We sell remote driving sessions in which people on Earth steer small vehicles over the Moon. We build and maintain our vehicles ourselves, and now need a small lunar exploration rover that can also jump.

1. Five rovers a year.
2. It drives at 4.5 km/h or more on level ground, and steers.
3. It jumps 3 m high and 10 m far under lunar gravity, again and again without help. It should last 5,000 full jumps.
4. It survives the landings from these jumps, also on a single wheel on rock. If it ends on its back, it rights itself.
5. The driver gets live pictures all round and the outside temperature, over the lander's 2.4 GHz wireless network.
6. It runs five hours on a charge at an average of 5 W, from a 7.2 V supply like our other equipment.
7. It charges without contacts on the lander's Qi pad (5 V, 1 A). The pad is 60 mm square, its top is 40 mm above the floor, and it is approached from one side.
8. If it stops with a flat battery, sunlight brings it back to life.
9. It fits inside 400 x 400 x 250 mm when driving and when ready to jump. Its mass is 1.5 kg.
10. It works in vacuum and in fine, abrasive dust.
11. It goes to a safe state when the link is lost, and a person can cut its power from outside by hand.
12. Our technicians can change the battery with hand tools, without taking off wheels or outer protection.
13. Materials and making should cost no more than €20,000 a rover, with no tooling that five units a year cannot repay.

**Design reasoning**

**What a jump asks**

A height of 3 m needs √(2 × 1.62 × 3) = 3.1 m/s upward and gives 3.8 s of flight. Ten metres in that time needs 2.6 m/s forward. At 1.5 kg this is 12 J. The 4.5 km/h asked for driving is only 1.25 m/s, so length is the harder target and sets the speed of the wheels.

A landing from 3 m returns 1.5 × 1.62 × 3 = 7.3 J. I size the path from wheel to chassis for 410 N on one upright leg, an estimate still to be tested.

**Where the jump comes from**

| Choice | Taken | Rejected |
|---|---|---|
| Energy | Torsion spring at each of four shoulders | Motors alone: 17.5 J in 0.025 s is 700 W, and the two shoulder motors have 8 W each. A central plunger with the same 67 mm stroke takes the battery's place and does not soften landings |
| Winding | Worm drive | Plain gearing needs a brake against 22 N m |
| Release | Two geared half-round sears | One cam with four cables: their length changes with leg angle |
| Traction | Two driven front wheels | Four: two more motors, drivers and leads to pay for |

Leg length is 136 mm. Crouched at 24°, the rover is 2 × (29 + 136 cos 24°) + 54 = 360 mm long. Legs of 160 mm would make it 404 mm.

**Springs and winding**

Each spring has 4.5 mm wire, 25.2 mm mean diameter and four turns. E·d⁴/(64·D·n) gives 13.1 N m/rad, or about 12.8 with its legs. It has 8° of preload and winds 40° further, to 10.7 N m. Four release 17.5 J. Wire for endless life would add an estimated 210 g, so I accept a limited life.

One motor winds each pair: 0.78 N m × 64/16 × 30 × 0.29 efficiency = 27 N m, against 22 needed. Winding takes 40° / 3.3°/s = 12 s. The worm's lead angle is 4.9°; it holds without power at a friction above tan 4.9° × cos 20° = 0.081. Whether its grease stays above that under shocks in vacuum has to be tested; if not, it needs a brake.

**Letting four legs go together**

A wound lever presses its sear with 10.7 N m / 20.35 mm = 526 N. The release motor gives 0.7 × 33/13 × 0.95 = 1.7 N m, against an estimated 1.3 N m of friction. The release gear has 20° of lost motion, so once the teeth slip they throw both sears open themselves. Polyurethane buffers in the spring anchors stop the legs.

**Wheels that drive, roll and land**

The wheels are 53.8 mm over the cleats; 960 rpm gives 2.70 m/s, or 9.7 km/h. Free-rolling wheels cannot push forward in the stroke, so the run-up must supply the whole length of a jump. Gearheads of 25:1 would do for driving, but their 500 rpm gives 1.41 m/s × 3.7 s = 5.2 m, so I take 13:1. That costs nearly half the pull: two motors of 0.018 N m give 1.3 N instead of 2.6 N, against the rover's lunar weight of 2.8 N. Steering is by speed difference.

A barrel inside each wheel leads landings to its bearings, past the gearhead. With 410 N at the middle of the cleats, the outer bearing takes 410 × 53 / 37.5 = 580 N of its 1,040 N, or 700 N at the cleats' outer end. A clutch slips at 0.031 N m, because the jump spins the wheels faster than the gearheads allow.

The rear wheels idle on steel sleeves that roughly match the mass of the front motors, for a level take-off. A tie rod joins the rear legs. Of the axles, the rear one is stressed most: 410 N × 66 mm on a 7.04 mm spigot with a 5.1 mm bore gives 1,090 MPa, against 1,300 for the hardened steel. With a rock under the outer end the arm is 77 mm and the stress 1,280 MPa, without the notch of the set screw's hole, so this spigot must be thicker. The rear legs then have about 530 MPa, against 503 for their alloy, so they must be thicker too.

**Body, cage and dock**

Two 3 mm walls, two bulkheads, a gear case and three ties form the chassis. A strip cage protects the shell. Its hoops stand 84 mm apart inside, so the Qi pad enters between them, and the 83.6 mm hatch with battery and coil drops out there. The rover drives on standing tall, so that the cage's cross strips pass over the pad, and then crouches. At 24° the floor is 41.7 mm up, 1.7 mm above the pad. It comes on forwards and backs off, because the tie rod is lower than the pad.

**Making five of each**

Moulds and castings cannot be repaid, so the cost aim decides for printed covers, laser-cut strip and stock motors and bearings.

| Pieces | Material | Process and its demand |
|---|---|---|
| Shell, panels, head, hatch, spokes | Resin | Printed and painted; brass inserts for the threads |
| Blankets, gaskets | Foam | Laser-cut; flat |
| Hoops, splices, cross strips | 7075-T6 | Laser-cut; hoops and splices rolled to wide radii |
| Straps, side plates | 5052-H32 | Laser-cut and bent; softer alloy for 1 mm bends |
| Chassis walls | 7075-T6 | Laser-cut plate, then milled and drilled |
| Gear case, bulkheads, legs | 7075-T6 | Milled; rounded inner corners |
| Wheels, stubs, barrels, drum shafts | 7075-T6 | Turned, then milled or drilled |
| Shoulder shafts, levers, sears, worms, axles | Steel 420 | Turned or milled, hardened; bearing seats ground |
| Release gears | 16MnCr5 | Hobbed, case-hardened |
| Springs | Spring steel | Coiled in two hands |
| Buffers | TPU | Milled from block |
| Boards | FR4 | Assembled |

Motors, bearings, seals, cameras, solar cells, battery, Qi receiver and throated bronze worm wheels are bought.

**Power, leads and dust**

Two cells in series give 7.2 V × 3.5 Ah = 25.2 Wh. Two solar cells feed the charger through step-up converters. Hub leads run under the leg, through the hollow shoulder shaft and round a slack loop, so no cable hangs outside. Lip seals guard the shoulders. The wheels have labyrinths, as a rubbing seal would drag too much under lunar weight.

**Building and opening it**

Worms and drums go into the gear case first, then bulkheads, springs, levers and sears. Walls, boards and shell follow, then the cage, and the legs with their wheels already on. The hatch goes in on four screws, and the arming plug comes last. Each hoop has a screwed splice, so it comes off with the legs in place.

**Check against the brief**

| Need | Verdict |
|---|---|
| 1. Five a year | Met: no piece needs a mould or die of its own |
| 2. 4.5 km/h, steering | Speed met on firm ground: 9.7 km/h; in dust still to be tested. Steering to be tested, as the wheels must skid sideways in a turn with only 1.3 N of pull |
| 3. Height 3 m | Missed: about 2.8 m. More preload must raise the springs' 17.5 J by at least 7%, plus the share by which the other changes raise the mass; the life of springs and sear gears has to be worked out again |
| 3. Length 10 m | To be tested: 2.70 m/s × 3.7 s = 10.0 m, with nothing to spare until the height is met. The fast gearheads cost nearly half the pull, so it has to be seen whether the run-up reaches 2.70 m/s in dust |
| 3. 5,000 jumps | To be tested; springs estimated at 15,000 before the added preload |
| 4. Landing | Missed on its back and on one upright leg, otherwise to be tested. On one upright leg, the edge of the shoulder shaft's cable port is expected to yield locally. There is no damper, so it bounces and may tumble. A full landing on its back bends the hoops and strikes the head. The shaft must be thicker from lever to leg, with all that slides over it widened to suit, the rear spigots and legs thicker too, and the hoops stronger and further from the head, but no closer together; their sizes have to be worked out for the higher, faster jump and a rock at the cleats' outer end |
| 4. Righting | To be tested; the front legs swing back over the roof |
| 5. Pictures, temperature | Views met: four directions at 110° each, one camera at a time. Live pictures over the network and the probe's reading to be tested |
| 6. Five hours, 7.2 V | Voltage met. Hours to be tested: 25.2 Wh / 5 W = 5.04 h leaves no reserve for cold or aged cells, so a larger pack has to be worked out |
| 7. Qi pad | Fit met only if the rover stops within 8 mm of the pad's middle lengthwise; further off, the heads of the hatch's screws can touch the pad. Charging across the gap to be tested |
| 8. Sunlight restart | Missed if it stops facing away from the sun, as both solar cells are on the front: other sides need cells too. The restart itself is to be tested |
| 9. Size | Met: 328 x 340 x 199 mm standing, 360 mm long crouched |
| 9. Mass 1.5 kg | Missed: about 1.72 kg; springs, gearing and landing strength cost it. Jump and landings need all three, so can you accept the extra 0.22 kg, and what the pin, hand drive, shaft, spigots, legs, hoops, solar cells and pack will add to it? |
| 10. Vacuum, dust | To be tested. Blankets are the only thermal control, so the heat balance has to be worked out, and the printed resin must prove itself in vacuum |
| 11. Safe state, cut-off | Cut-off missed: a plug at the back cuts the supply, but nobody can reach for it safely while the springs are wound. Safe state to be tested: the controller is to let the springs down when the link is lost. Springs that are wound when the plug is pulled stay wound; there is no safety pin and no unwinding by hand. A pin, set from beyond the legs' reach, must lock the sears before anyone touches the plug or hatch, and a hand drive on the worms, reached from outside and shut against dust, must let the springs down; whether a hand can turn the shoulder motors' gearheads backward with it has to be tried |
| 12. Battery change | Missed until the pin and the hand drive are in, as the springs can still be wound with a hand at the hatch. Then the hatch comes out, with only 0.2 mm between hatch and hoop on each side: set the pin, pull the plug at the back, let the springs down by hand, then undo four screws from below |
| 13. Cost | Not costed; parts and making must be priced before release. Printed covers, strip cage, stock motors and two-wheel drive serve it |

The model below has none of these changes yet. It cannot be released for building until the pin, the hand drive, the added preload, the further solar cells, and the stronger shaft, spigots, legs and hoops are in it, pack, heat and cost are worked out, and the mass is agreed.

design.py (build123d, millimetres) builds the pieces and their assembly, and ends with product, the parts list, where each made piece names the folder of its shop programs. Its other words: bodies: what moves as one, the first standing still; joins: how the copies of a body hold; joints: a tree, each at 0 in the pose drawn; stops: copies that meet at the end of a range; couples: gears, screws, belts and cables; rolls: how it runs on the floor; springs: their two ends; cables: drawn only; order: each copy with the way it comes from, and how far; show: about six seconds of the product at work; along: threaded on before the wire is fixed; bends: pressed aside as the other moves; yearly: how many are made in a year; spec: the ratings, loads, sizes and flows of such a product; drives: what moves each axis. Part 1 of 4:

FILE: design.py
"""Nanobot: a jumping lunar rover with four wheels on sprung legs.

Sizes are measured from the centre of the cage: x to the rover's left, y to its rear, z up.
A name that ends in _X is a distance from the middle plane. Hand A is the front left and
rear right corner, hand B its mirror image.
"""

import math

from build123d import *


# Axes and pose
SHOULDER_Y, SHOULDER_Z = 29, -9.5
LEG_L = 136  # shoulder to wheel axis
LEG_ANGLES = (39, 36)  # front and rear legs, below the body's level
LEG_RANGES = ((-150, 105), (-75, 105))  # the front pair swings back over the roof to right the rover
CROUCH, STROKE, OVERSWING, PRELOAD = 24, 40, 20, 8  # leg angle when latched, spring travel, buffer travel, spring set
LANDING = 410  # newtons on a wheel whose leg comes down upright on rock; legs, axles, bearings and chassis are sized for it

BODY_W, BODY_H, SHELL_L, FRONT_D, EDGE_R = 100, 100, 106, 4, 2
SKIN = 1
PANEL_GAP = 0.1
FACE_SCREW = (39.5, 42.5)  # x and z, on the front and the back
SIDE_SCREW_Z = 41
CHIN_SCREW = (30, -49.5)  # x and y, under the floor
CELL_W, CELL_H, CELL_CROP, CELL_T, CELL_Z, CELL_GAP = 80, 40, 13.5, 0.8, 5.5, 0.6
CELL_LEAD = (34, 8)  # x, and z from the gap between the cells
BLANKET_T = 0.5
GASKET_T, GASKET_GAP, GASKET_W, WIPE = 0.5, 0.35, 2, 0.2  # closed-cell foam against dust: free, squeezed, wide, and an edge's oversize
COLLAR_W, COLLAR_T = 3, 2  # the same foam round the arming plug
PANEL_WINDOW = [(16, 19), (32, 35), (45.3, 35), (45.3, -33)]  # behind the side plate
HEAD_W, HEAD_L, HEAD_H, HEAD_R, HEAD_LID = 47, 49, 22 + SKIN, 1.5, 3  # its foot is sunk through the roof
HEAD_GAP = 0.2  # the seam round its foot; the roof's opening has square corners. A bead of silicone shuts this seam and the lid's
HEAD_WALL, HEAD_SCREW_Y, HEAD_OPENING, HEAD_LEDGE, LID_SCREW = 1.5, 10.5, (13, 6.5), 1.5, (17, 6)
LENS_X, LENS_Z, WINDOW_D, WINDOW_T = 14.5, 15.5 + SKIN, 8.5, 0.8  # LENS_Z is above the head's foot
CAMERA_W, CAMERA_L, CAMERA_LENS, CARRIER_HALF = 8, 5, 6.5, 16.7
PROBE_X, PROBE_D, PROBE_L = 11, 3, 6  # thermometer in the head's lid

# Cage and side plates; the hoops spring back from a rollover (0.4 J), and bend in a full landing on the back
STRIP_W, STRIP_T, CAGE_BEND = 10, 0.8, 1
HOOP_R, HOOP_X = 78.6, 47  # inside radius, and the middle of a hoop
STRAP_R = HOOP_R + STRIP_T  # underside of a strap's tab
CROSS_R = STRAP_R + STRIP_T  # underside of a cross strip
CROSS_L = 105
STRAP_ANGLES = (135, 0, 45)  # inner, level and outer strap, from the rear toward the top
APEX_X, APEX_FLAT, STRAP_KINK = 72.6, 12.5, 57  # inside of the inner strap, half its flat, its bend at the hoop
LOBE_R, LOBE_HOLE, LOBE_BLEND = 7.6, 11.6, 4
CAGE_HOLE = 1.8
SEAM, SEAM_GAP, SPLICE_ARC, SPLICE_PITCH = 338, 0.2, 12, 6  # a hoop's joint, in degrees
PLATE_T, PLATE_HALF, PLATE_ARM, PLATE_TAB = STRIP_T, 47.7, 9, 9
PLATE_TOP_R, PLATE_SIDE_R, PLATE_FOOT = 36, 10, (25, -35.5)
TAB_R = math.sqrt(HOOP_R**2 - (PLATE_ARM / 2) ** 2)  # a tab's corners touch the hoop

# Shoulder stub
STUB_D, STUB_END_X, STUB_PAD, STUB_PITCH = 11, 74, 26, 27
GUSSET_R, GUSSET_H, GUSSET_T, GUSSET_ROOT = 12.5, 17, 1.4, 2.1
GUSSET_WINDOW = [(6.5, 1.3), (10.9, 1.3), (6.5, 12)]  # radius, and height over the plate
STUB_X, STUB_BOSS, STUB_BORE, STUB_SEAT, FLANGE_W, FLANGE_T = 44.6, 12, 9, 12, 32, 2
NOSE_L, NOSE_FLARE = 4.8, 13.6
NOSE_SPIGOT, SHOULDER_SEAL = 7, (7, 9.5, 1.5)
SHOULDER_BEARING, SHOULDER_FLANGE, NOSE_BUSH = (7, 8, 8), (12, 0.5), (7, 8, 10)  # plain: 13 MPa cocked and 22 in a landing, of the 80 that they bear

# Legs; milled, not printed in metal
LEG_X, LEG_W, LEG_H, EYE_D = 79, 9.5, 10, 11
TOP_FLANGE, BOTTOM_FLANGE = 1.5, 2
OUTER_BAYS = [(10, 31), (37, 50), (56, 79), (85, 108), (114, 129)]
INNER_BAYS = [(22.5, 35.5), (41.5, 64.5), (70.5, 93.5), (99.5, 122.5)]
BAY_RUN, BAY_FLOOR = 8.5, 3.2
BAY_DEPTH = 4.5  # with the core that is left, a leg has 200 MPa in a level landing and 455 in an upright one, of 503
LEG_HEX, LEG_SEAT, LEG_WASHER, SPIGOT_D, SPIGOT_L, SPIGOT_SCREW = 6, 2.9, (4.3, 9, 0.8), 7, 9, 6
LEAD_D = 1.4  # a hub motor's lead: three cores of AWG 28 in PTFE
DUCT_W, DUCT_DEPTH, DUCT_Z, DUCT_PIT, DUCT_RAMP = 1.5, 1.5, 1.9, 5.8, (2.6, 8, 13)  # its way under the leg
EYE_DUCT = [(0, 0), (6, 0), (17, 5.2)]  # open to the inner face, so that the leg slides on and off past the lead
ROD_D, ROD_L, ROD_SOCKET = 5, 220, 5.1  # it slides in the left axle when a landing spreads the legs
BUNG, BLIND_BUNG, BUNG_X = (LEAD_D, 3.6, 4), (4, 4), 58  # silicone, against dust; a bead of it stops each front shaft's port

# Wheels; turned and milled, not printed in metal
NECKS = (1, 8)  # gap between leg and wheel, front and rear
WHEEL_TIP_R, WHEEL_R, CONE_L, WHEEL_L = 12.7, 22.3, 43, 73.5
WHEEL_WALL, WHEEL_END = 0.7, 1.2
RIM_H, RIM_W = 1, 2.5  # the rim's bead stands outward, so that the barrel passes it
CLEATS, CLEAT_H, CLEAT_T, CLEAT_SPAN, CLEAT_HOLES = 15, 4.6, 1.2, (44.5, 71.5), 8
FINS, FIN_H, FIN_SPAN, FIN_HOLES = 5, 4.2, (4.5, CONE_L), 13
CLEAT_NOSE, CLEAT_TAIL = (1.2, 0.9), 2.2  # a cleat's or fin's ends: a chamfer's run and rise, a ramp's run
CLEAT_HOLE = (1.5, 2)  # round-ended
# The wheel is indexed in steps of 18 degrees, so three cleats in a row each stand differently to the cutter when their slots and their holes are cut
SLOT_TURNS, CLEAT_TURNS, FIN_TURN = (6, -6, 0), (-66, 66, 72), 72
PORTS = [(38.5, 6.4), (30.6, 5.1), (24.3, 4.1), (19.2, 3.3), (15.2, 2.6), (12, 2.1), (9.3, 1.6)]  # place and size
SLOT, SLOT_Y, SLOT_PLACES = (1.5, 2.3), 3, (47.5, 50, 52.5, 55, 64.5, 67, 69.5)  # a row on each side of a cleat; round-ended
HUB_D, HUB_T, SPOKE_D, SPOKE_FOOT = 15, 3, 2.3, 59.7  # the spokes only drive; they are printed, a piece of their own
WHEEL_TURNS = (54, 66)  # how the left and the right wheels stand, each on a cleat
SPOKE_RING, SPOKE_PLAY, WHEEL_STEM, WHEEL_CUP, CUP_FOOT = (0.9, 3.6), 0.15, 5, (18, 19.6), (23, 1.2)  # the cup keeps grit off the motor
WHEEL_SCREW_R, WHEEL_LUG, WHEEL_HOLE = 13, 4.4, 2  # the hole is ISO 273 coarse

# Hubs; shields and a labyrinth keep dust out, as lunar weight could not turn a rubbing seal
HUB_BEARING, OUTER_BEARING, HUB_BEARING_Z = (12, 18, 4), (12, 21, 5), (3, 40)  # 6701 and 6801: 170 and 580 N in a landing, of 530 and 1,040
BARREL_D, BARREL_WAIST, BARREL_RIB, BARREL_HEAD, BARREL_L = 19.2, 18.2, (17, 0.8), 22.6, 46.5
DISC_T, DISC_BOSS, DISC_HOLES = 1, (29.2, 2.4), (12, 5, 18.3)  # the barrel's disc lies under the cleats; its holes' number, size and radius
SLEEVE_FLANGE, SLEEVE_SHOULDER, SLEEVE_NECK, SLEEVE_BORE, SLEEVE_FLOOR = 17.6, 13.6, 9, 10.1, 9.5
IDLER_BORE, IDLER_FLOOR = 8.5, 2  # so bored, a rear axle weighs what a front one does with its motor, and the rover leaves level
LABYRINTH = (15, 0.8)  # the groove's floor, and the width of the groove and of each land
SLEEVE_L, SLEEVE_DUCT = (51.5, 48), 3.2
CLIP_GROOVE, CLIP_SLOT, CLIP_T = 11.5, 1.1, 1  # DIN 471, 12
CAP_D, CAP_SKIRT, CAP_T = 16, 5, 2
CAP_KEY = SLOT_PLACES[1] - SLEEVE_L[0]  # the key reaches the cap's set screw through a slot of the wheel

# Slip clutch of a driven wheel: 13 N on two faces, 0.031 N m
DRIVE_Z, CLUTCH_FLANGE, CLUTCH_D, CLUTCH_LAND = 55.5, (13, 3), 8, 1
DRIVE_HEX, DRIVE_T, DRIVE_PLAY = 15, 1.5, 0.3
SHIM, WAVE_WASHER = (8, 14, 0.2), (8.2, 14, 0.12, 0.6)  # DIN 988; bore, outside, sheet and working height
CLUTCH_GROOVE, CLUTCH_SLOT, CLUTCH_CLIP = 7.6, 0.9, 0.8  # DIN 471, 8

# Brushless planetary gearmotors: diameter, length, pilot, bolt circle, thread, shaft length
HUB_MOTOR = (10, 41, 4.5, 7.5, 1.6, 10)
SHOULDER_MOTOR = (16, 58, 7, 13, 2, 10.5)
RELEASE_MOTOR = (14, 44, 7, 11.5, 1.6, 10)
MOTOR_SHAFT, MOTOR_FLAT, MOTOR_PILOT_H = 3, 0.3, 1

# Worm drives, in MoS2 vacuum grease; a gear cutter supplies the throated wheels
WORM_MODULE, WORM_D, WORM_TEETH, WORM_L, PRESSURE, BACKLASH = 1.25, 14.5, 30, 14, 20, 0.12
LEAD_ANGLE = math.degrees(math.atan(WORM_MODULE / WORM_D))  # under 5 degrees: the worm is the brake
LEAD = math.pi * WORM_MODULE
WORM_CENTRES = (WORM_D + WORM_TEETH * WORM_MODULE) / 2
WORM_Z = SHOULDER_Z + WORM_CENTRES
THRUST_BEARING = (6, 14, 5)  # F6-14M: it takes the 1,170 N of two wound springs
WORM_BUSH, WORM_FLANGE = (5, 7, 5), (10, 1)  # the outer bush's flange takes the blow of the buffers
WORM_BORE = (3.3, 2.5)  # from its inner end through the thread, and on under the gear's flat
WORM_COLLAR, HOB_OVER = 8, 2.5  # the wheel's tooth gaps are so much wider in radius than the worm, which crowns the teeth
WORM_SEATS = (-20, -14.5, -10, 8.4, 15.4, 21.9)  # from its middle outward: end, thrust seat, two collars, gear seat, end
WORM_WHEEL_D, WORM_WHEEL_W, WORM_WHEEL_WEB, WORM_WHEEL_RIM, WORM_WHEEL_HUB, WORM_WHEEL_HOLE = 40.6, 9.5, 2.4, 30.5, (15.4, 10.5), 6
SPUR_MODULE, SPUR_W, LATCH_W, SPUR_BACKLASH = 0.5, 3.5, 7, 0.06  # face widths in the shoulder drives and in the release
SPUR_RECESSES = {"worm gear": (28, 2), "release gear": (12.5, 4)}  # in the toothed end: diameter and depth
JOURNAL = WORM_BUSH[0] - 0.02  # of the worms, and of the pinions, whose own bushes keep the teeth's load off the gearheads
SPUR_GEARS = {  # teeth, face width, bore, hub, length; each bore has a flat, as its shaft has
    "worm gear": (64, SPUR_W, 5, 9, SPUR_W + 3), "shoulder pinion": (16, SPUR_W, 3, JOURNAL, SPUR_W + 5.2),
    "sear gear": (22, LATCH_W, 6, 9, LATCH_W + 3), "release gear": (33, LATCH_W, 6, 9, 10.2), "release pinion": (13, LATCH_W, 3, JOURNAL, LATCH_W + 5.2)}
SPUR_Y, MOTOR_RISE = 50.9, 20  # outer face of the spur pair; angle from the worm up to its motor
SPUR_CENTRES = SPUR_MODULE * (SPUR_GEARS["worm gear"][0] + SPUR_GEARS["shoulder pinion"][0]) / 2
MOTOR_AT = (SPUR_CENTRES * math.cos(math.radians(MOTOR_RISE)), WORM_Z + SPUR_CENTRES * math.sin(math.radians(MOTOR_RISE)))
FLATS = {MOTOR_SHAFT: MOTOR_SHAFT / 2 - MOTOR_FLAT, 5: 2, 6: 2.5}  # from a shaft's axis to its flat, by diameter

# Spring drums
DRUM_BUSH, DRUM_FLANGE = (12, 14, 5), (20, 1)
DRUM_HEX, DRUM_END_HEX, DRUM_END_X = 12, 10, 15.4
HEX_PLAY, HEX_LEAD, CHIP_ROOM = 0.08, 0.6, 0.6  # play and lead-in of a hexagon socket; room under the broach in a blind one
ANCHOR_X, ANCHOR_T, ANCHOR_WEB, ANCHOR_FLOOR_X = 10.6, 4.2, 2.2, 16.2
ARBOR_D, CUP_X = 18.5, ANCHOR_FLOOR_X + ANCHOR_WEB  # the arbor is a cup from here on, which shuts the buffers in
CUP_BORE, CUP_CORNER, CUP_GAP, VANE_TIP = 16.3, 1.55, 0.3, 7  # the gap leaves the shaft free to tilt in a landing
WING_ANGLE, WING_T, WING_BEVEL, WING_ROOT, WING_CORE = 90, 2.2, 0.8, 2.1, 5.6  # the shaft's two wings stand across the leg
BUFFER_ARC, BUFFER_T = 100, 14  # degrees from a wing to a vane, and a buffer's length
SPRING_WIRE, SPRING_R, SPRING_TURNS, SPRING_PITCH, SPRING_LEG, SPRING_X = 4.5, 12.6, 4, 4.9, 13, 17.3
SPRING_SHIFT = SPRING_R - SPRING_WIRE / 2 - ARBOR_D / 2 - 0.02  # the lugs press the coil against the arbor
SPRING_ANGLE = 109  # where both legs leave the coil, from the leg's tail
LUG, LUG_H = [(0.3, 5.5), (3.5, 5.5), (3.4, 9.5), (1.8, 12), (0.2, 12), (0, 9.5)], 3.8  # from the wire, and along it; the last corner bears
LEVER_X, LEVER_T, LEVER_CORE, LEVER_HEX, LEVER_BOSS = 39.4, 3.6, 11.5, 7, (11, 1.1)
LEVER_HUB_X, LEVER_LOBE = 36.2, 28  # the coil's last turn bears on a lobe of so many degrees
LEVER_DUCT_X, LEVER_DUCT_W = 40.6, 2  # the cable groove's floor and width
LEVER_THROAT, LEVER_HOLE, LEVER_HOLE_AT, LEVER_WINDOW = (9, -1), 5, (2.7, 12), [(7, -6.2), (12.5, -9.5)]  # a hole under the lug, a slot as wide behind the tooth
SHAFT_D, SHAFT_BORE, SHAFT_X, SHAFT_COLLAR, RUN_FIT = 7, 3.3, CUP_X + CUP_GAP, (CUP_BORE - 0.5, 0.7), 0.04  # the collar is the cup's lid
SHAFT_END_X = LEG_X + LEG_W - 0.3
INNER_PORT, OUTER_PORT = (40.5, 43.7), (78.9, 81.5)  # for the lead: the ends of a slot, and of an oval between the seal and the leg's hexagon
OUTER_PORT_W = 1.7  # narrow, as the shaft is bent most here
SHOULDER_MAGNET, INDEX_MAGNET, SENSOR = (11, 16, 1), (6, 9, 1), (4, 4, 1.5)
MAGNET_BACK = (20, 0.8)  # a round flange of the lever, which screens the ring's field from the two arms; the ring's poles lie across the cable groove
SENSOR_R, INDEX_R = 8.8, 8  # from a shoulder's axis, and from the sear's
SENSOR_POCKET = (4.8, 1, 1.1)  # in the wall: width, depth and corner

# Release, in the same grease
SEAR_D, SEAR_BUSH, SEAR_X, SEAR_NOTCH, NOTCH_R = 6, (3, 4.5, 3), 44.9, (38.5, 43.9), 1
SEAR_Y = SPUR_MODULE * SPUR_GEARS["sear gear"][0] / 2
STEADY_BUSH = (6, 8, 4)  # in the gear case, against bowing
SEAR_SLOT = STEADY_BUSH[1] + 0.04  # the sears are laid into the gear case from below; their load is upward
# A tooth's flank lies flat on its sear, CATCH degrees before the lowest point, and reaches CATCH_OVER further. Once the notch's edge is 12 degrees past
# that line the teeth themselves throw both sears open, through the release gear's lost motion, and all four legs go within a millisecond.
CATCH, CATCH_OVER, LOST_MOTION, SEAR_TURN = 30, 1.2, 20, 60
FLANK = ((SHOULDER_Y - SEAR_Y) * math.cos(math.radians(CATCH)), (SHOULDER_Y - SEAR_Y) * math.sin(math.radians(CATCH)) - SEAR_D / 2)
TOOTH = [(FLANK[0] + 1.8, FLANK[1] - 3.5), (FLANK[0] + CATCH_OVER, FLANK[1]), (FLANK[0] - 3, FLANK[1])]  # with the flank level: heel, tip, root
RELEASE_X, RELEASE_GEAR_X, SEAR_GEAR_X = 3.3, 9.7, 20
SEAR_NECK, SEAR_NECKS = 4, [(-19.5, -9.5), (9.5, 13.5)]  # the front sear lies end for end, so that the release gear on the rear one turns in its long neck
SEAR_WAIST, SEAR_WAISTS = 4.2, [(-37.5, -30.5), (-5, 5), (30.5, 37.5)]
SEAR_SEAT = SEAR_D - 0.1  # under the gears, whose broached bores move in the quench
RELEASE_CENTRES = SPUR_MODULE * (SPUR_GEARS["release gear"][0] + SPUR_GEARS["release pinion"][0]) / 2
RELEASE_RISE = math.degrees(math.acos(-SEAR_Y / RELEASE_CENTRES))  # from the rear sear to the motor
RELEASE_AT = (0, SHOULDER_Z + RELEASE_CENTRES * math.sin(math.radians(RELEASE_RISE)))

# Chassis
CASE_HALF, CASE_Y, CASE_FOOT_R = 9.5, 40, 10
CASE_TOP, CASE_ROOF, CASE_SADDLE = (31, 27.5), (19, 26.3), (9, 22)  # the top slopes between these y and z
CASE_SLOT, CASE_SLOT_END, CASE_WELL, WORM_ROOM = 11, (5.5, 8.8), (16.5, 11.6), 17.4  # a wheel's slot and its well each start at that y and reach that z
CASE_SCREW, CASE_DOWEL, CASE_VOID = (7.5, 9), (7.5, 3), (8, 15, -12.5)  # x and z from the worm; x and z; diameter, y and z
CASE_POCKET, CASE_POCKET_DEPTH = (-13, 13, 9.5, 33, 3.2), 4.5  # in both sides
CHEEK_POCKETS, CHEEK_DEPTH, CHEEK_BOSS = [(11.5, 30, -17.5, 9.8), (5, 30, 23.2, 33)], 2.6, 22  # round each drum's bush, and over its worm
DOWEL_D, DOWEL_L = 2, 6  # ISO 2338
WALL_T, WALL_OUT_X, WALL_Z = 3, 48, 48.5
WALL_X = WALL_OUT_X - WALL_T
WALL_OUTLINE = [(2.5, -43.5), (2.5, -38.5), (1.2, -36), (1.2, -14.5), (9, -14.5), (13, -26), (30, -26), (39.5, -35), (39.5, -38), (36.5, -41.5), (36.5, -WALL_Z), (43.5, -WALL_Z),
                (43.5, -38), (46.5, -35), (46.5, -18), (45.3, -10), (45.3, 40), (43.3, 42), (43.3, WALL_Z), (40.7, WALL_Z), (40.7, 42), (38.7, 40), (38.7, 13), (33, 8), (27, 8),
                (4, 15), (1.2, 17), (1.2, 36), (2.5, 38.5), (2.5, 43.5)]  # one half
WALL_WINDOW = (37.5, 43, -15, -1, 2)  # under a stub's flange
TIES = [(0, 11.5), (-43, -32.5), (43, -32.5)]  # from wall to wall: a landing presses the upper one and pulls a lower one with 750 N
TIE_D, TIE_BORE, TIE_THREAD, TIE_HOLE = 4, 2, 6, 5
BULKHEAD_T, BULKHEAD_Z, BULKHEAD_EAR, BULKHEAD_FOOT, BULKHEAD_SPIGOT, BULKHEAD_BOSS = 4, (9.5, 33), (36, 46), (10, 1), 1.5, (10, 3.2)
BULKHEAD_WINDOWS = [(-37.5, -28, 12, 24.5), (-26, -11.5, 12, 30.5), (26, 37.5, 12, 24.5)]
BULKHEAD_SCREW_Z, BULKHEAD_DOWEL_Z = (13, 37), 25
BULKHEAD_RECESS, BULKHEAD_WEB = (-14, 13, -3, 37), 2.5  # across the outer face, behind the spur gear

# Floor hatch: battery, coil and power board drop out between the hoops
HATCH_HALF, HATCH_Y, HATCH_GAP, HATCH_SCREW = 40, (-45, 49.4), 0.2, (36.5, 40)
HATCH_RIM = 1  # it lies under the floor, on a gasket
HATCH_RIB, HATCH_BED, COIL_LEAD = (31.4, 33.2, -43.5), 4, (23, -46.3)  # a rib's two faces and top; a bed's length; y and z of a hole
HATCH_LIP = (38.6, -31, 17, -40)  # inner face, ends and top of the trough for the supply's service loop
BRACKET_T, BRACKET_W, BRACKET_L = 6, 8, 11
BRACKET_SCREW = (HATCH_SCREW[1], BRACKET_W / 2 - WALL_Z)
PACK_CELL, PACK_L, PACK_Z = 18.6, 68, -34.5
PAD_W, PAD_T, PAD_GAP = 18, 1, 0.7  # free and squeezed: the pack can rise no further than the gap
GUARD_T, GUARD_SKIRT, GUARD_RUNNER = 0.9, -30, (6.5, 8.5, 16)  # its skirts reach down to that z; a runner's two faces and half its length
COIL_D, COIL_T = 42, 1.8

# Boards
BOARD_T, BOARD_CORNER, BOARD, BOARD_SCREW, STANDOFF_H = 0.8, 2, (68, 90), (30, 42), 6
POWER_BOARD, POWER_AT, POWER_SCREW = (62, 28), (0, 35, -43.2), (17.5, 10.5)
SERIES = {"SH": (1, 2, 2.9, -1.7, 2.6), "PH": (2, 3.9, 5.5, -1.6, 4.4), "PT": (2.5, 1.5, 5, -5, 5)}  # JST SH and PH, and push-in: pitch, ends, height, back and mouth
PLUG_OUT, LEAD_GRIP, LEAD_SOCKET_X = 2, 8, 35.5
ARMING_GRIP, ARMING_RIDGE = 17, (13, 7.5, 2.5)  # it stands 12 out of the back; its ridge's width, height and thickness
MOTOR_SOCKETS = {  # kind, x, y, turn; unturned, the mouth faces forward
    "left hub": ("PH3", 18, -39.7, 0), "right hub": ("PH3", -18, -39.7, 0), "link": ("SH8", 0, -41.5, 0), "release": ("SH8", -30.5, 4, -90),
    "front motor": ("PH8", 28.7, 19, 90), "rear motor": ("PH8", -28.7, -19, -90), "supply": ("PH4", 28.7, -2, 90),
    "front left": ("SH4", 30.5, -34, 90), "front right": ("SH4", -30.5, -34, -90), "rear right": ("SH4", -30.5, 34, -90),
    "rear left": ("SH4", 30.5, 34, 90), "index": ("SH4", -30.5, 17, -90)}
VIDEO_SOCKETS = {
    "link": ("SH8", 0, -41.5, 0), "front left": ("SH8", 6.5, -19, 180), "front right": ("SH8", -6.5, -19, 180), "left": ("SH8", 19, -3, -90),
    "right": ("SH8", -19, -3, 90), "rear": ("SH8", -19, 10, 90), "thermometer": ("SH4", 19, 10, -90)}  # all but the link lie under the roof's opening
POWER_SOCKETS = {"out": ("PH4", 25.7, -6.5, 90), "battery": ("PH4", -25.7, -6.5, -90), "arming": ("PH4", 0, 8.7, 180),
                 "solar": ("SH4", 24.5, 7, 90), "coil": ("SH4", -24.5, 7, -90), "thermistor": ("SH4", -10, -7, 0)}
RADIO_AT, ANTENNA, ANTENNA_NOTCH = (0, 27), (26, 10, 0.4), (8, 6)  # the drawer's front wall passes the antenna's lead by the notch

# Screws: head diameter and height, key. All are set with threadlocker.
CAP_HEADS = {1.6: (3, 1.6, 1.5), 2: (3.8, 2, 1.5), 2.5: (4.5, 2.5, 2), 3: (5.5, 3, 2.5), 4: (7, 4, 3)}  # ISO 4762
FLAT_HEADS = {2: (4.48, 1.3), 2.5: (5.6, 1.5), 3: (6.72, 2)}  # ISO 10642: head diameter and key
NUTS = {1.6: (3.2, 1.3), 2: (4, 1.6)}  # ISO 4032
INSERT_D, INSERT_L, INSERT_HOLE = 3.2, 4, 3.3  # M2, glued into the printed pieces
BREAK = 0.3  # lead-in chamfer
PRESS, SEAT_FIT, OVERSIZE = 0.04, 0.01, 0.08  # interference of a pressed spigot, of a bearing in its seat, and of a seal or polymer bush

ON_FLOOR = (Align.CENTER, Align.CENTER, Align.MIN)


def polar(radius, angle):
    return radius * math.cos(math.radians(angle)), radius * math.sin(math.radians(angle))


def turned(point, angle):
    return polar(math.hypot(*point), math.degrees(math.atan2(point[1], point[0])) + angle)


def tangent(point, radius, way):
    """Where a line from the point touches a circle about the origin."""
    return polar(radius, math.degrees(math.atan2(point[1], point[0]) + way * math.acos(radius / math.hypot(*point))))


def four(x, y):
    return [(x, y), (-x, y), (-x, -y), (x, -y)]


def shape(points):
    """A polygon that faces up, whichever way its corners run."""
    area = sum(a[0] * b[1] - a[1] * b[0] for a, b in zip(points, [*points[1:], points[0]]))
    with BuildSketch() as face:
        Polygon(*(points if area > 0 else points[::-1]), align=None)
    return face.sketch


def rounded(points, radius):
    with BuildSketch() as face:
        add(shape(points))
        fillet(face.vertices(), radius)
    return face.sketch


def section(outside, inside=()):
    """Half section of a round piece about z. Both lists are (diameter, z), rising."""
    inside = inside or [(0, outside[0][1]), (0, outside[-1][1])]
    with BuildSketch(Plane.XZ) as half:
        add(shape([(d / 2, z) for d, z in [*outside, *inside[::-1]]]))
    return half.sketch


def step(d, low, high, start=0, end=0):
    """One diameter of a section, with a chamfer at either end: negative on a shaft, positive in a bore."""
    return ([(d + 2 * start, low), (d, low + abs(start))] if start else [(d, low)]) + ([(d, high - abs(end)), (d + 2 * end, high)] if end else [(d, high)])


def hexagon(flats):
    """Flats face +x and -x."""
    return shape([polar(flats / math.sqrt(3), 30 + 60 * k) for k in range(6)])


def bore(d, low, high, *places, start=0, end=0, plane=Plane.XY):
    """Cuts round holes in the piece that is being built, along the plane's normal."""
    with BuildPart(mode=Mode.PRIVATE) as drill:
        revolve(section(step(d, low, high, start, end)), Axis.Z)
    add([plane.location * Pos(*place) * drill.part for place in places or [(0, 0)]], mode=Mode.SUBTRACT)


def slab(face, low, high, mode=Mode.ADD, plane=Plane.XY):
    """Extrudes a flat shape between two heights of the plane."""
    extrude(plane.offset(low) * face, amount=high - low, dir=plane.z_dir, mode=mode)


def oblong(x0, x1, y0, y1, radius=0):
    corners = [(x0, y0), (x1, y0), (x1, y1), (x0, y1)]
    return rounded(corners, radius) if radius else shape(corners)


def disc(d, at=(0, 0)):
    with BuildSketch() as face:
        with Locations(at):
            Circle(d / 2)
    return face.sketch


def slot(a, b, width):
    with BuildSketch() as face:
        SlotCenterPoint(((a[0] + b[0]) / 2, (a[1] + b[1]) / 2), b, width)
    return face.sketch


def sink(d):
    """Depth of a countersink over a hole 0.2 wider than its screw."""
    return (FLAT_HEADS[d][0] - d - 0.2) / 2


def both_ways(half):
    """The corners of a shape that is symmetric about y."""
    return [*half, *[(-x, y) for x, y in half[::-1]]]


SINK = sink(2)
BACK = Plane(origin=(0, 0, 0), x_dir=(-1, 0, 0), z_dir=(0, 1, 0))  # as Plane.XZ, seen from behind


# ---------------------------------------------------------------- skin

INSIDE_X, INSIDE_Z = WALL_OUT_X + 0.2, BODY_H / 2 - SKIN
PANEL_Z = BODY_H / 2 - EDGE_R
FACE_SCREWS = [(FACE_SCREW[0], FACE_SCREW[1]), (-FACE_SCREW[0], FACE_SCREW[1])]
CHIN_SCREWS = [(CHIN_SCREW[0], CHIN_SCREW[1]), (-CHIN_SCREW[0], CHIN_SCREW[1])]
HEAD_SCREWS = [(0, HEAD_SCREW_Y), (0, -HEAD_SCREW_Y)]
CELL_LEADS = [(CELL_LEAD[0], CELL_Z + CELL_LEAD[1]), (CELL_LEAD[0], CELL_Z - CELL_LEAD[1])]
ARMING_SLOT = oblong(-6.5, 6.5, POWER_AT[2] + BOARD_T - 0.4, POWER_AT[2] + BOARD_T + 6, 1)
BOSS_D = 6
LID_SCREWS = [(LID_SCREW[0], LID_SCREW[1]), (-LID_SCREW[0], LID_SCREW[1])]
POST_Y = HEAD_L / 2 - HEAD_WALL  # the head's lid is screwed against two posts of the roof


def round_head(grown, radius=0):
    return oblong(-HEAD_W / 2 - grown, HEAD_W / 2 + grown, -HEAD_L / 2 - grown, HEAD_L / 2 + grown, radius)


def post(x, play=0):
    return oblong(x - BOSS_D / 2 - play, x + BOSS_D / 2 + play, POST_Y - BOSS_D - play, POST_Y)


def make_shell():
    """Roof, back and floor. It slides over the chassis from behind; the head follows once its leads are plugged in through the roof."""
    half = SHELL_L / 2
    with BuildPart() as shell:
        Box(BODY_W, SHELL_L, BODY_H)
        fillet([e for e in shell.edges() if e.center().Y > -half + 1], EDGE_R)
        slab(oblong(-SHELL_L, half - SKIN, -INSIDE_Z, INSIDE_Z, EDGE_R - SKIN), -INSIDE_X, INSIDE_X, Mode.SUBTRACT, Plane.YZ)
        slab(oblong(-BODY_W, BODY_W, -half, half - EDGE_R), -PANEL_Z, PANEL_Z, Mode.SUBTRACT)
        for place in FACE_SCREWS:
            slab(disc(BOSS_D, place), CASE_Y + BULKHEAD_T, half - SKIN, plane=BACK)
        bore(2.2, CASE_Y, half, *FACE_SCREWS, end=SINK, plane=BACK)
        slab(ARMING_SLOT, half - SKIN, half, Mode.SUBTRACT, BACK)
        slab(round_head(HEAD_GAP), INSIDE_Z, BODY_H / 2, Mode.SUBTRACT)
        slab(round_head(2 * HEAD_LEDGE) - round_head(-HEAD_LEDGE), INSIDE_Z - HEAD_WALL, INSIDE_Z)
        for x, z in LID_SCREWS:
            slab(post(x), INSIDE_Z - HEAD_WALL, INSIDE_Z + z + BOSS_D / 2)
        bore(INSERT_HOLE, POST_Y - BOSS_D, POST_Y, *[(x, INSIDE_Z + z) for x, z in LID_SCREWS], plane=BACK)
        bore(2.2, -BODY_H / 2, -INSIDE_Z, *CHIN_SCREWS)
        slab(oblong(-HATCH_HALF, HATCH_HALF, *HATCH_Y, 2), -BODY_H / 2, -INSIDE_Z, Mode.SUBTRACT)
    return shell.part


CHIN_H = 4.5


def make_front_panel():
    """The shell begins at y = 0; the gasket lies between."""
    half = SHELL_L / 2
    with BuildPart() as panel:
        slab(oblong(-BODY_W / 2, BODY_W / 2, -FRONT_D, -GASKET_GAP), -BODY_H / 2, BODY_H / 2)
        fillet([e for e in panel.edges() if e.center().Y < -1], EDGE_R)
        slab(oblong(SKIN - FRONT_D, FRONT_D, -INSIDE_Z, INSIDE_Z, EDGE_R - SKIN), -INSIDE_X, INSIDE_X, Mode.SUBTRACT, Plane.YZ)
        for place in FACE_SCREWS:
            slab(disc(BOSS_D, place), CASE_Y + BULKHEAD_T - half, FRONT_D - SKIN, plane=Plane.XZ)
        bore(2.2, -half, FRONT_D, *FACE_SCREWS, end=SINK, plane=Plane.XZ)
        for x, y in CHIN_SCREWS:  # tabs that lie on the shell's floor
            slab(oblong(x - 3.5, x + 3.5, SKIN - FRONT_D, y + half + 3), -INSIDE_Z, CHIN_H - INSIDE_Z)
            bore(INSERT_HOLE, -INSIDE_Z, CHIN_H - INSIDE_Z, (x, y + half))
        bore(2.5, 0, FRONT_D, *CELL_LEADS, plane=Plane.XZ)
    return panel.part


def make_front_gasket():
    with BuildPart() as gasket:
        slab(oblong(-BODY_W / 2, BODY_W / 2, -BODY_H / 2, BODY_H / 2, EDGE_R), 0, GASKET_T)
        slab(oblong(-INSIDE_X, INSIDE_X, -INSIDE_Z, BODY_H / 2 - GASKET_W, 0.6), 0, GASKET_T, Mode.SUBTRACT)
    return gasket.part


def make_plug_collar():
    """Inside the back; the arming plug is pushed through it. y = 0 is the power board's top."""
    half, high, back, mouth = connector("PH4")
    x, low, top = half - 0.7 - WIPE, 0.4 + WIPE, high - 0.6 - WIPE
    with BuildPart() as collar:
        slab(oblong(-x - COLLAR_W, x + COLLAR_W, low - COLLAR_W, top + COLLAR_W, 2), 0, COLLAR_T)
        slab(oblong(-x, x, low, top), 0, COLLAR_T, Mode.SUBTRACT)
    return collar.part


SHOULDERS = [(-SHOULDER_Y, SHOULDER_Z), (SHOULDER_Y, SHOULDER_Z)]
SIDE_SCREWS = [(0, SIDE_SCREW_Z), (0, -SIDE_SCREW_Z)]
STUB_SCREWS = [(y + dy, z + dz) for y, z in SHOULDERS for dy, dz in four(STUB_PITCH / 2, STUB_PITCH / 2)]


def make_left_panel():
    """Its pads lie on the chassis wall at z = 0; x is the rover's y."""
    high = BODY_W / 2 - WALL_OUT_X
    with BuildPart() as panel:
        slab(oblong(-SHELL_L / 2 + PANEL_GAP, SHELL_L / 2 - EDGE_R - PANEL_GAP, PANEL_GAP - PANEL_Z, PANEL_Z - PANEL_GAP), high - SKIN, high)
        for place in SIDE_SCREWS:
            slab(disc(BOSS_D + 1, place), 0, high - SKIN)
        bore(2.2, 0, high, *SIDE_SCREWS, end=SINK)
        slab(rounded(both_ways(PANEL_WINDOW), 2), 0, high, Mode.SUBTRACT)
    return panel.part


def make_right_panel():
    return mirror(make_left_panel(), Plane.YZ)


def make_side_blanket():
    """Its edges are squeezed by the shell and by the stubs' flanges, and shut those seams."""
    with BuildPart() as blanket:
        slab(oblong(GASKET_T - GASKET_GAP - SHELL_L / 2, SHELL_L / 2 - EDGE_R + WIPE, -PANEL_Z - WIPE, PANEL_Z + WIPE), 0, BLANKET_T)
        bore(BOSS_D + 1, 0, BLANKET_T, *SIDE_SCREWS)
        for place in SHOULDERS:
            slab(Pos(*place) * stub_flange(WIPE), 0, BLANKET_T, Mode.SUBTRACT)
    return blanket.part


def make_deck_blanket():
    """Under the roof."""
    with BuildPart() as blanket:
        slab(oblong(1 - WALL_X, WALL_X - 1, -CASE_Y - 5, SHELL_L / 2 - 2, 2), 0, BLANKET_T)
        slab(round_head(2 * HEAD_LEDGE + 0.5, 1), 0, BLANKET_T, Mode.SUBTRACT)
    return blanket.part


def make_end_blanket():
    """Behind the front panel and on the back."""
    with BuildPart() as blanket:
        slab(oblong(1 - WALL_X, WALL_X - 1, POWER_AT[2] + BOARD_T + 8, FACE_SCREW[1] - BOSS_D / 2 - 0.5, 2), 0, BLANKET_T)
        bore(4, 0, BLANKET_T, *CELL_LEADS)
    return blanket.part


# Each camera's window: x, y, and the way it looks (0 is forward)
VIEWS = [(LENS_X, -HEAD_L / 2, 0), (-LENS_X, -HEAD_L / 2, 0), (HEAD_W / 2, 0, 90), (-HEAD_W / 2, 0, -90), (0, HEAD_L / 2, 180)]
VIEW_PLANES = [Plane(Pos(x, y, LENS_Z) * Rot(0, 0, turn) * Plane.XZ.location) for x, y, turn in VIEWS]
CAMERA_BACKS = [(HEAD_L if turn in (0, 180) else HEAD_W) / 2 - CARRIER_HALF for x, y, turn in VIEWS]


def head_skin():
    with BuildPart() as skin:
        Box(HEAD_W, HEAD_L, HEAD_H, align=ON_FLOOR)
        fillet([e for e in skin.edges() if e.center().Z > 0.1], HEAD_R)
        slab(oblong(HEAD_WALL - HEAD_W / 2, HEAD_W / 2 - HEAD_WALL, HEAD_WALL - HEAD_L / 2, HEAD_L / 2 - HEAD_WALL), HEAD_WALL, HEAD_H - HEAD_WALL, Mode.SUBTRACT)
        for plane in VIEW_PLANES:
            bore(WINDOW_D + 0.1, -WINDOW_T, 0, plane=plane)
            bore(CAMERA_LENS + 0.3, -HEAD_WALL, 0, plane=plane)
    return skin.part


def open_floor(top):
    """Cuts the opening for the leads, and room for the roof's posts."""
    slab(oblong(-HEAD_OPENING[0], HEAD_OPENING[0], -HEAD_OPENING[1], HEAD_OPENING[1], 3), 0, top, Mode.SUBTRACT)
    for x, z in LID_SCREWS:
        slab(post(x, HEAD_GAP), 0, top, Mode.SUBTRACT)


def make_head():
    with BuildPart() as head:
        add(head_skin())
        split(bisect_by=BACK.offset(HEAD_L / 2 - HEAD_LID - PANEL_GAP), keep=Keep.BOTTOM)
        open_floor(HEAD_WALL)
        bore(2.2, 0, HEAD_WALL, *HEAD_SCREWS)
    return head.part


def make_camera_carrier():
    """The head's lid, with a drawer that holds all five cameras."""
    floor, top, inner = 2 * HEAD_WALL, LENS_Z + CAMERA_W / 2 + 0.3, CARRIER_HALF - HEAD_WALL
    wide = HEAD_W / 2 - HEAD_WALL - 0.2
    with BuildPart() as carrier:
        add(head_skin())
        split(bisect_by=BACK.offset(HEAD_L / 2 - HEAD_LID), keep=Keep.TOP)
        slab(oblong(-wide, wide, -CARRIER_HALF, HEAD_L / 2 - HEAD_WALL), HEAD_WALL, floor)
        slab(oblong(-wide, wide, -CARRIER_HALF, -inner), floor, top)
        slab(oblong(-ANTENNA_NOTCH[0] / 2, ANTENNA_NOTCH[0] / 2, top - ANTENNA_NOTCH[1], top + 3, 2), inner, CARRIER_HALF, Mode.SUBTRACT, Plane.XZ)
        for side in (1, -1):
            slab(oblong(side * inner, side * CARRIER_HALF, -inner, CAMERA_W), floor, top)
        slab(oblong(-CAMERA_W / 2 - 1, CAMERA_W / 2 + 1, inner, CARRIER_HALF), floor, top)
        for plane, back in zip(VIEW_PLANES, CAMERA_BACKS):
            bore(3, -back - HEAD_WALL - 3, -back, plane=plane)
        open_floor(floor)
        bore(2.2, POST_Y, HEAD_L / 2, *LID_SCREWS, end=SINK, plane=BACK)
        for place in HEAD_SCREWS:
            slab(disc(BOSS_D, place), floor, HEAD_WALL + INSERT_L)
        bore(INSERT_HOLE, HEAD_WALL, HEAD_WALL + INSERT_L, *HEAD_SCREWS)
        bore(PROBE_D + 0.1, HEAD_L / 2 - HEAD_WALL, HEAD_L / 2, (-PROBE_X, LENS_Z), plane=BACK)
    return carrier.part


# ---------------------------------------------------------------- cage

HOOP_HOLES = sorted(a + half for a in STRAP_ANGLES for half in (0, 180))
SPLICE_HOLES = (SEAM - SPLICE_PITCH / 2, SEAM + SPLICE_PITCH / 2)
HOOP_STRIP = (HOOP_R, SEAM + SEAM_GAP / 2, 360 - SEAM_GAP, [*HOOP_HOLES, *SPLICE_HOLES])
SPLICE_STRIP = (HOOP_R - STRIP_T, SEAM - SPLICE_ARC / 2, SPLICE_ARC, SPLICE_HOLES)


def rolled_strip(radius, start, arc, holes):
    """Radius is the inside's; the rest are angles."""
    with BuildPart() as strip:
        revolve(section(step(2 * (radius + STRIP_T), -STRIP_W / 2, STRIP_W / 2), step(2 * radius, -STRIP_W / 2, STRIP_W / 2)).rotate(Axis.Z, start), Axis.Z, arc)
        for angle in holes:
            bore(CAGE_HOLE, radius - 1, CROSS_R, plane=Plane(origin=(0, 0, 0), z_dir=(*polar(1, angle), 0)))
    return strip.part


def make_hoop():
    """Opened at its splice, it comes off with the legs in place."""
    return rolled_strip(*HOOP_STRIP)


def make_hoop_splice():
    return rolled_strip(*SPLICE_STRIP)


def make_cross_strip():
    with BuildPart() as strip:
        Box(CROSS_L, STRIP_W, STRIP_T, align=ON_FLOOR)
        bore(CAGE_HOLE, 0, STRIP_T, (HOOP_X, 0), (-HOOP_X, 0))
    return strip.part

def strap_bow(layer):
    """Inside radius of a strap's bow, and the straight between the bow and the bend at the hoop."""
    sin, cos = math.sin(math.radians(STRAP_KINK)), math.cos(math.radians(STRAP_KINK))
    out = APEX_X + layer * STRIP_T - (HOOP_X + STRIP_W / 2) - CAGE_BEND * sin
    down = STRAP_R - APEX_FLAT - CAGE_BEND * (1 - cos)
    radius = (down * cos - out * sin) / (1 - sin)
    return radius, (down - radius * cos) / sin


def strap_profile(layer):
    """The strap from its edge; the inside of its apex lies at the origin, and the tabs point to -y."""
    radius, straight = strap_bow(layer)
    corner = Vector(STRAP_R - CAGE_BEND, HOOP_X + STRIP_W / 2 - APEX_X - layer * STRIP_T)
    centre, slant = Vector(APEX_FLAT, -radius), Vector(*polar(1, STRAP_KINK))
    with BuildSketch() as profile:
        with BuildLine():
            ends = []
            for t in (0, STRIP_T):
                Line((0, t), (APEX_FLAT, t))
                CenterArc(centre, radius + t, STRAP_KINK, 90 - STRAP_KINK)
                Line(centre + slant * (radius + t), corner + slant * (CAGE_BEND + t))
                CenterArc(corner, CAGE_BEND + t, 0, STRAP_KINK)
                ends.append(Line((STRAP_R + t, corner.Y), (STRAP_R + t, corner.Y - STRIP_W)) @ 1)
            Line(*ends)
            Line((0, 0), (0, STRIP_T))
        make_face()
        mirror(about=Plane.YZ)
    return profile.sketch


def strap_face(half, lobe_at=None):
    """A strap's outline, with a lobe over each stub if it is the level one."""
    with BuildSketch() as face:
        Rectangle(2 * half, STRIP_W)
        if lobe_at:
            with Locations((lobe_at, SHOULDER_Z), (-lobe_at, SHOULDER_Z)):
                Circle(LOBE_R)
            fillet([v for v in face.vertices() if abs(v.X) < half - 1 and abs(v.Y + STRIP_W / 2) < 0.01], LOBE_BLEND)
            with Locations((lobe_at, SHOULDER_Z), (-lobe_at, SHOULDER_Z)):
                Circle(LOBE_HOLE / 2, mode=Mode.SUBTRACT)
                Rectangle(STUB_D + 0.3, 2 * LOBE_R, align=(Align.CENTER, Align.MAX), mode=Mode.SUBTRACT)  # it lifts off the stubs
    return face.sketch


def strap(layer):
    depth = APEX_X + layer * STRIP_T - HOOP_X
    with BuildPart() as bow:
        slab(strap_profile(layer), -2 * STRIP_W, 2 * STRIP_W, plane=Plane.XZ)
        slab(strap_face(CROSS_R + 1, SHOULDER_Y if STRAP_ANGLES[layer] == 0 else None), -depth - STRIP_W, STRIP_W, Mode.INTERSECT)
        bore(CAGE_HOLE, -1, STRIP_T + 1)
        bore(CAGE_HOLE, -CROSS_R - 1, CROSS_R + 1, (0, -depth), plane=Plane.YZ)
    return bow.part


def make_inner_strap():
    return strap(0)


def make_level_strap():
    return strap(1)


def make_outer_strap():
    return strap(2)


PLATE_ARMS = (45, 135, 225, 315)
PLATE_FLAT_R = TAB_R - PLATE_T - CAGE_BEND  # where an arm's bend starts


def plate_face(reach):
    """The X of a side plate, with arms that end at that radius."""
    edge = PLATE_ARM / math.sqrt(2)
    scoop = (0, edge)
    upper, lower = (PLATE_HALF, PLATE_HALF - edge), (PLATE_HALF, edge - PLATE_HALF)
    knee = turned((PLATE_FLAT_R - 2, -PLATE_ARM / 2), -45)
    right = [PLATE_FOOT, knee, turned((reach, -PLATE_ARM / 2), -45), turned((reach, PLATE_ARM / 2), -45), lower, upper,
             turned((reach, -PLATE_ARM / 2), 45), turned((reach, PLATE_ARM / 2), 45)]
    with BuildSketch() as face:
        add(shape([*right, scoop, *[(-x, y) for x, y in right[::-1]]]))
        for corners, radius in (([scoop], PLATE_TOP_R), ([upper, lower, PLATE_FOOT], PLATE_SIDE_R)):
            fillet([v for v in face.vertices() if any(math.dist((abs(v.X), v.Y), c) < 0.01 for c in corners)], radius)
        with Locations(*SHOULDERS):
            Circle(STUB_PAD / 2 + 0.15, mode=Mode.SUBTRACT)
        with Locations(*STUB_SCREWS):
            Circle(2.2 / 2, mode=Mode.SUBTRACT)
    return face.sketch


def make_side_plate():
    """Its back lies at z = 0; the four tabs turn toward the body."""
    with BuildSketch() as tab:
        with Locations((PLATE_FLAT_R, -CAGE_BEND)):
            Circle(CAGE_BEND + PLATE_T)
            Circle(CAGE_BEND, mode=Mode.SUBTRACT)
            Rectangle(PLATE_TAB, PLATE_TAB, align=Align.MIN, mode=Mode.INTERSECT)
        add(oblong(TAB_R - PLATE_T, TAB_R, PLATE_T - PLATE_TAB, -CAGE_BEND))
    with BuildPart() as plate:
        slab(plate_face(PLATE_FLAT_R), 0, PLATE_T)
        for angle in PLATE_ARMS:
            slab(tab.sketch, -PLATE_ARM / 2, PLATE_ARM / 2, plane=Plane.XZ.rotated((0, 0, angle)))
            bore(CAGE_HOLE, PLATE_FLAT_R, HOOP_R, (0, HOOP_X - BODY_W / 2), plane=Plane.YZ.rotated((0, 0, angle)))
    return plate.part


# ---------------------------------------------------------------- shoulders and legs

STUB_FLANGE_Z, STUB_L = WALL_OUT_X - STUB_X, STUB_END_X - STUB_X
STUB_FACE_Z = STUB_FLANGE_Z + FLANGE_T + PLATE_T  # flush with the side plate
STUB_HOLES = four(STUB_PITCH / 2, STUB_PITCH / 2)
STUB_OUT = [*step(STUB_BOSS - RUN_FIT, 0, STUB_FLANGE_Z, -BREAK), *step(43.6, STUB_FLANGE_Z, STUB_FLANGE_Z + FLANGE_T), *step(STUB_PAD, STUB_FLANGE_Z + FLANGE_T, STUB_FACE_Z),
            (2 * GUSSET_R, STUB_FACE_Z), *step(STUB_D, STUB_FACE_Z + GUSSET_H, STUB_L)]
STUB_IN = [*step(SHOULDER_BEARING[1], 0, STUB_SEAT, BREAK), *step(STUB_BORE, STUB_SEAT, STUB_L, 0, BREAK)]


def stub_flange(less=0):
    return oblong(less - FLANGE_W / 2, FLANGE_W / 2 - less, less - FLANGE_W / 2, FLANGE_W / 2 - less, 2.5 - less)


def stub_star():
    """Tube and gussets, seen along the axis."""
    with BuildSketch() as star:
        Circle(STUB_D / 2)
        Rectangle(STUB_PAD, GUSSET_T)
        Rectangle(GUSSET_T, STUB_PAD)
        fillet([v for v in star.vertices() if math.hypot(v.X, v.Y) < STUB_D / 2 + 0.1 and min(abs(v.X), abs(v.Y)) > 0.1], GUSSET_ROOT)
    return star.sketch


def gusset_window():
    return rounded([(r, STUB_FACE_Z + h) for r, h in GUSSET_WINDOW], 0.8)


def make_stub():
    with BuildPart() as stub:
        revolve(section(STUB_OUT, STUB_IN), Axis.Z)
        slab(disc(2 * FLANGE_W) - stub_flange(), 0, STUB_FACE_Z, Mode.SUBTRACT)
        slab(disc(2 * FLANGE_W) - stub_star(), STUB_FACE_Z, STUB_FACE_Z + GUSSET_H, Mode.SUBTRACT)
        for angle in (0, 90, 180, 270):
            slab(gusset_window(), -STUB_D / 2, STUB_D / 2, Mode.SUBTRACT, Plane.XZ.rotated((0, 0, angle)))
        bore(2.2, 0, STUB_FACE_Z, *STUB_HOLES)
    return stub.part


NOSE_OUT = [*step(STUB_BORE + PRESS, -NOSE_SPIGOT, 0, -0.2), (NOSE_FLARE, 0), (NOSE_FLARE, 0.3), (12.2, 1), (11.4, 1.9), (STUB_D, 3), (STUB_D, NOSE_L)]
NOSE_IN = [*step(NOSE_BUSH[1], -NOSE_SPIGOT, NOSE_L - SHOULDER_SEAL[2]), *step(SHOULDER_SEAL[1] - OVERSIZE, NOSE_L - SHOULDER_SEAL[2], NOSE_L)]


def make_nose():
    """It holds the shaft's outer bush and the seal; its flare covers the level strap's lobe."""
    with BuildPart() as nose:
        revolve(section(NOSE_OUT, NOSE_IN), Axis.Z)
    return nose.part


def leg_outline():
    with BuildSketch() as outline:
        add(oblong(0, LEG_L, -LEG_H / 2, LEG_H / 2))
        with Locations((0, 0), (LEG_L, 0)):
            Circle(EYE_D / 2)
        fillet([v for v in outline.vertices() if abs(abs(v.Y) - LEG_H / 2) < 0.01], EYE_D / 2)
    return outline.sketch


def bay(start, end):
    """One bay of the zigzag web: (along, depth) of its four corners."""
    run = min(BAY_RUN, (end - start - BAY_FLOOR) / 2)
    depth = run * BAY_DEPTH / BAY_RUN
    return [(start, 0), (start + run, depth), (end - run, depth), (end, 0)]


BAY_SIDES = (TOP_FLANGE - LEG_H / 2, LEG_H / 2 - BOTTOM_FLANGE)
DUCT = [(EYE_DUCT[-1][0] - 4, DUCT_DEPTH), (LEG_L - DUCT_RAMP[2], DUCT_DEPTH), (LEG_L - DUCT_RAMP[1], DUCT_PIT), (LEG_L - DUCT_RAMP[0], DUCT_PIT)]  # the cutter's way: along, depth


def make_leg_a():
    """From the shoulder along +x; the inner face lies at z = 0, the underside toward +y."""
    with BuildPart() as leg:
        slab(leg_outline(), 0, LEG_W)
        for start, end in OUTER_BAYS:
            slab(shape([(x, LEG_W - d) for x, d in bay(start, end)]), -BAY_SIDES[1], -BAY_SIDES[0], Mode.SUBTRACT, Plane.XZ)
        for start, end in INNER_BAYS:
            slab(shape(bay(start, end)), -BAY_SIDES[1], -BAY_SIDES[0], Mode.SUBTRACT, Plane.XZ)
        slab(hexagon(LEG_HEX), 0, LEG_W, Mode.SUBTRACT)
        bore(SHAFT_D, 0, LEG_SEAT, start=BREAK)
        bore(SPIGOT_D, 0, LEG_W, (LEG_L, 0), end=BREAK)
        bore(2, LEG_L, LEG_L + EYE_D, (0, SPIGOT_SCREW), plane=Plane.YZ)
        floor = [(x - DUCT_W / 2 * (k in (1, 2)), LEG_H / 2 - depth) for k, (x, depth) in enumerate(DUCT)]
        slab(shape([*floor, (DUCT[-1][0], LEG_H), (DUCT[0][0], LEG_H)]), DUCT_Z - DUCT_W / 2, DUCT_Z + DUCT_W / 2, Mode.SUBTRACT)
        for x, depth in (DUCT[0], DUCT[-1]):
            bore(DUCT_W, LEG_H / 2 - depth, LEG_H, (-x, DUCT_Z), plane=BACK)
        for a, b in zip(EYE_DUCT, EYE_DUCT[1:]):
            slab(slot(a, b, DUCT_W), 0, DUCT_Z + DUCT_W / 2, Mode.SUBTRACT)
    return leg.part


def make_leg_b():
    return mirror(make_leg_a(), Plane.XZ)


ROD_OUT = step(ROD_D, -ROD_L / 2, ROD_L / 2, -0.5, -0.5)


def make_tie_rod():
    with BuildPart() as rod:
        revolve(section(ROD_OUT), Axis.Z)
    return rod.part


def from_x(points, origin):
    return [(d, x - origin) for d, x in points]


SHAFT_HEXES = [(LEVER_HEX - HEX_PLAY, LEVER_HUB_X, LEVER_X + LEVER_T + LEVER_BOSS[1]), (LEG_HEX - HEX_PLAY, LEG_X + LEG_SEAT, SHAFT_END_X)]
COLLAR_X = LEVER_HUB_X - SHAFT_COLLAR[1]
SHAFT_OUT = from_x([*step(SHAFT_COLLAR[0], SHAFT_X, LEVER_HUB_X, -BREAK), *step(7.9, *SHAFT_HEXES[0][1:], 0, -0.35), *step(SHAFT_D - RUN_FIT, SHAFT_HEXES[0][2], SHAFT_HEXES[1][1]),
                    *step(6.7, *SHAFT_HEXES[1][1:], 0, -HEX_LEAD)], SHAFT_X)
SHAFT_L, SHAFT_THREAD = SHAFT_END_X - SHAFT_X, 6.2
SHAFT_IN = [*step(SHAFT_BORE, 0, SHAFT_L - SHAFT_THREAD), *step(4, SHAFT_L - SHAFT_THREAD, SHAFT_L)]


def wings(span, play=0):
    """The shaft's core and wings, seen along the axis."""
    with BuildSketch() as face:
        Circle(WING_CORE / 2 + play)
        Rectangle(span, WING_T + 2 * play, rotation=WING_ANGLE)
        fillet([v for v in face.vertices() if math.hypot(v.X, v.Y) < WING_CORE and abs(v.Y) > 1], WING_ROOT - play)
        chamfer([v for v in face.vertices() if math.hypot(v.X, v.Y) > span / 2], WING_BEVEL)
    return face.sketch


def cut_hexagon(flats, low, high):
    """Mills six flats on the shaft that is being built."""
    slab(disc(2 * flats) - hexagon(flats), low, high, Mode.SUBTRACT)


def outer_port():
    """An oval along the shaft: two flanks, and ends as round as the duct's cutter."""
    end = DUCT_W / 2 + 0.01
    side, along = OUTER_PORT_W / 2, (OUTER_PORT[1] - OUTER_PORT[0]) / 2 - end
    flank, middle = (along**2 + side**2 - end**2) / (2 * (side - end)), sum(OUTER_PORT) / 2 - SHAFT_X
    with BuildSketch() as oval:
        add(disc(2 * flank, (flank - side, middle)))
        add(disc(2 * flank, (side - flank, middle)), mode=Mode.INTERSECT)
        fillet([v for v in oval.vertices() if abs(v.X) < 0.01], end)
    return oval.sketch


def make_shoulder_shaft():
    with BuildPart() as shaft:
        revolve(section(SHAFT_OUT, SHAFT_IN), Axis.Z)
        slab(disc(2 * ARBOR_D) - wings(SHAFT_COLLAR[0] - 0.05), 0, COLLAR_X - SHAFT_X, Mode.SUBTRACT)
        for flats, low, high in SHAFT_HEXES:
            cut_hexagon(flats, low - SHAFT_X, high - SHAFT_X)
        slab(oblong(-LEVER_DUCT_W / 2, LEVER_DUCT_W / 2, *[x - SHAFT_X for x in INNER_PORT], LEVER_DUCT_W / 2 - 0.01), -SHAFT_D, 0, Mode.SUBTRACT, Plane.YZ)
        slab(outer_port(), -SHAFT_D, 0, Mode.SUBTRACT, Plane.YZ)
    return shaft.part


# ---------------------------------------------------------------- spring drums

LUG_R = SPRING_R - SPRING_SHIFT + SPRING_WIRE / 2  # where a lug bears on the wire
LOBE_START = SPRING_ANGLE - LEVER_LOBE / 2


def lug_corners(way):
    """way is 1 for the anchor's lug and -1 for the lever's."""
    return [turned((LUG_R + out, way * along), SPRING_ANGLE) for out, along in LUG]


def sector(start, width, inside, outside):
    with BuildSketch() as face:
        add(shape([(0, 0), *[polar(outside, start + width * k / 2) for k in range(3)]]))
        Circle(outside / 2, mode=Mode.INTERSECT)
        Circle(inside / 2, mode=Mode.SUBTRACT)
    return face.sketch


def cup_room():
    """Round the axis follow, twice: a wing, a buffer, a vane, and room for the stroke."""
    vane = sector(WING_ANGLE + BUFFER_ARC, 180 - BUFFER_ARC - STROKE, VANE_TIP, ARBOR_D) - wings(2 * ARBOR_D, 0.08).rotate(Axis.Z, -STROKE)
    with BuildSketch() as room:
        Circle(CUP_BORE / 2)
        add([vane, vane.rotate(Axis.Z, 180)], mode=Mode.SUBTRACT)
        fillet([v for v in room.vertices() if math.hypot(v.X, v.Y) > CUP_BORE / 2 - 0.01 and abs(v.Y) > 0.1], CUP_CORNER)
    return room.sketch
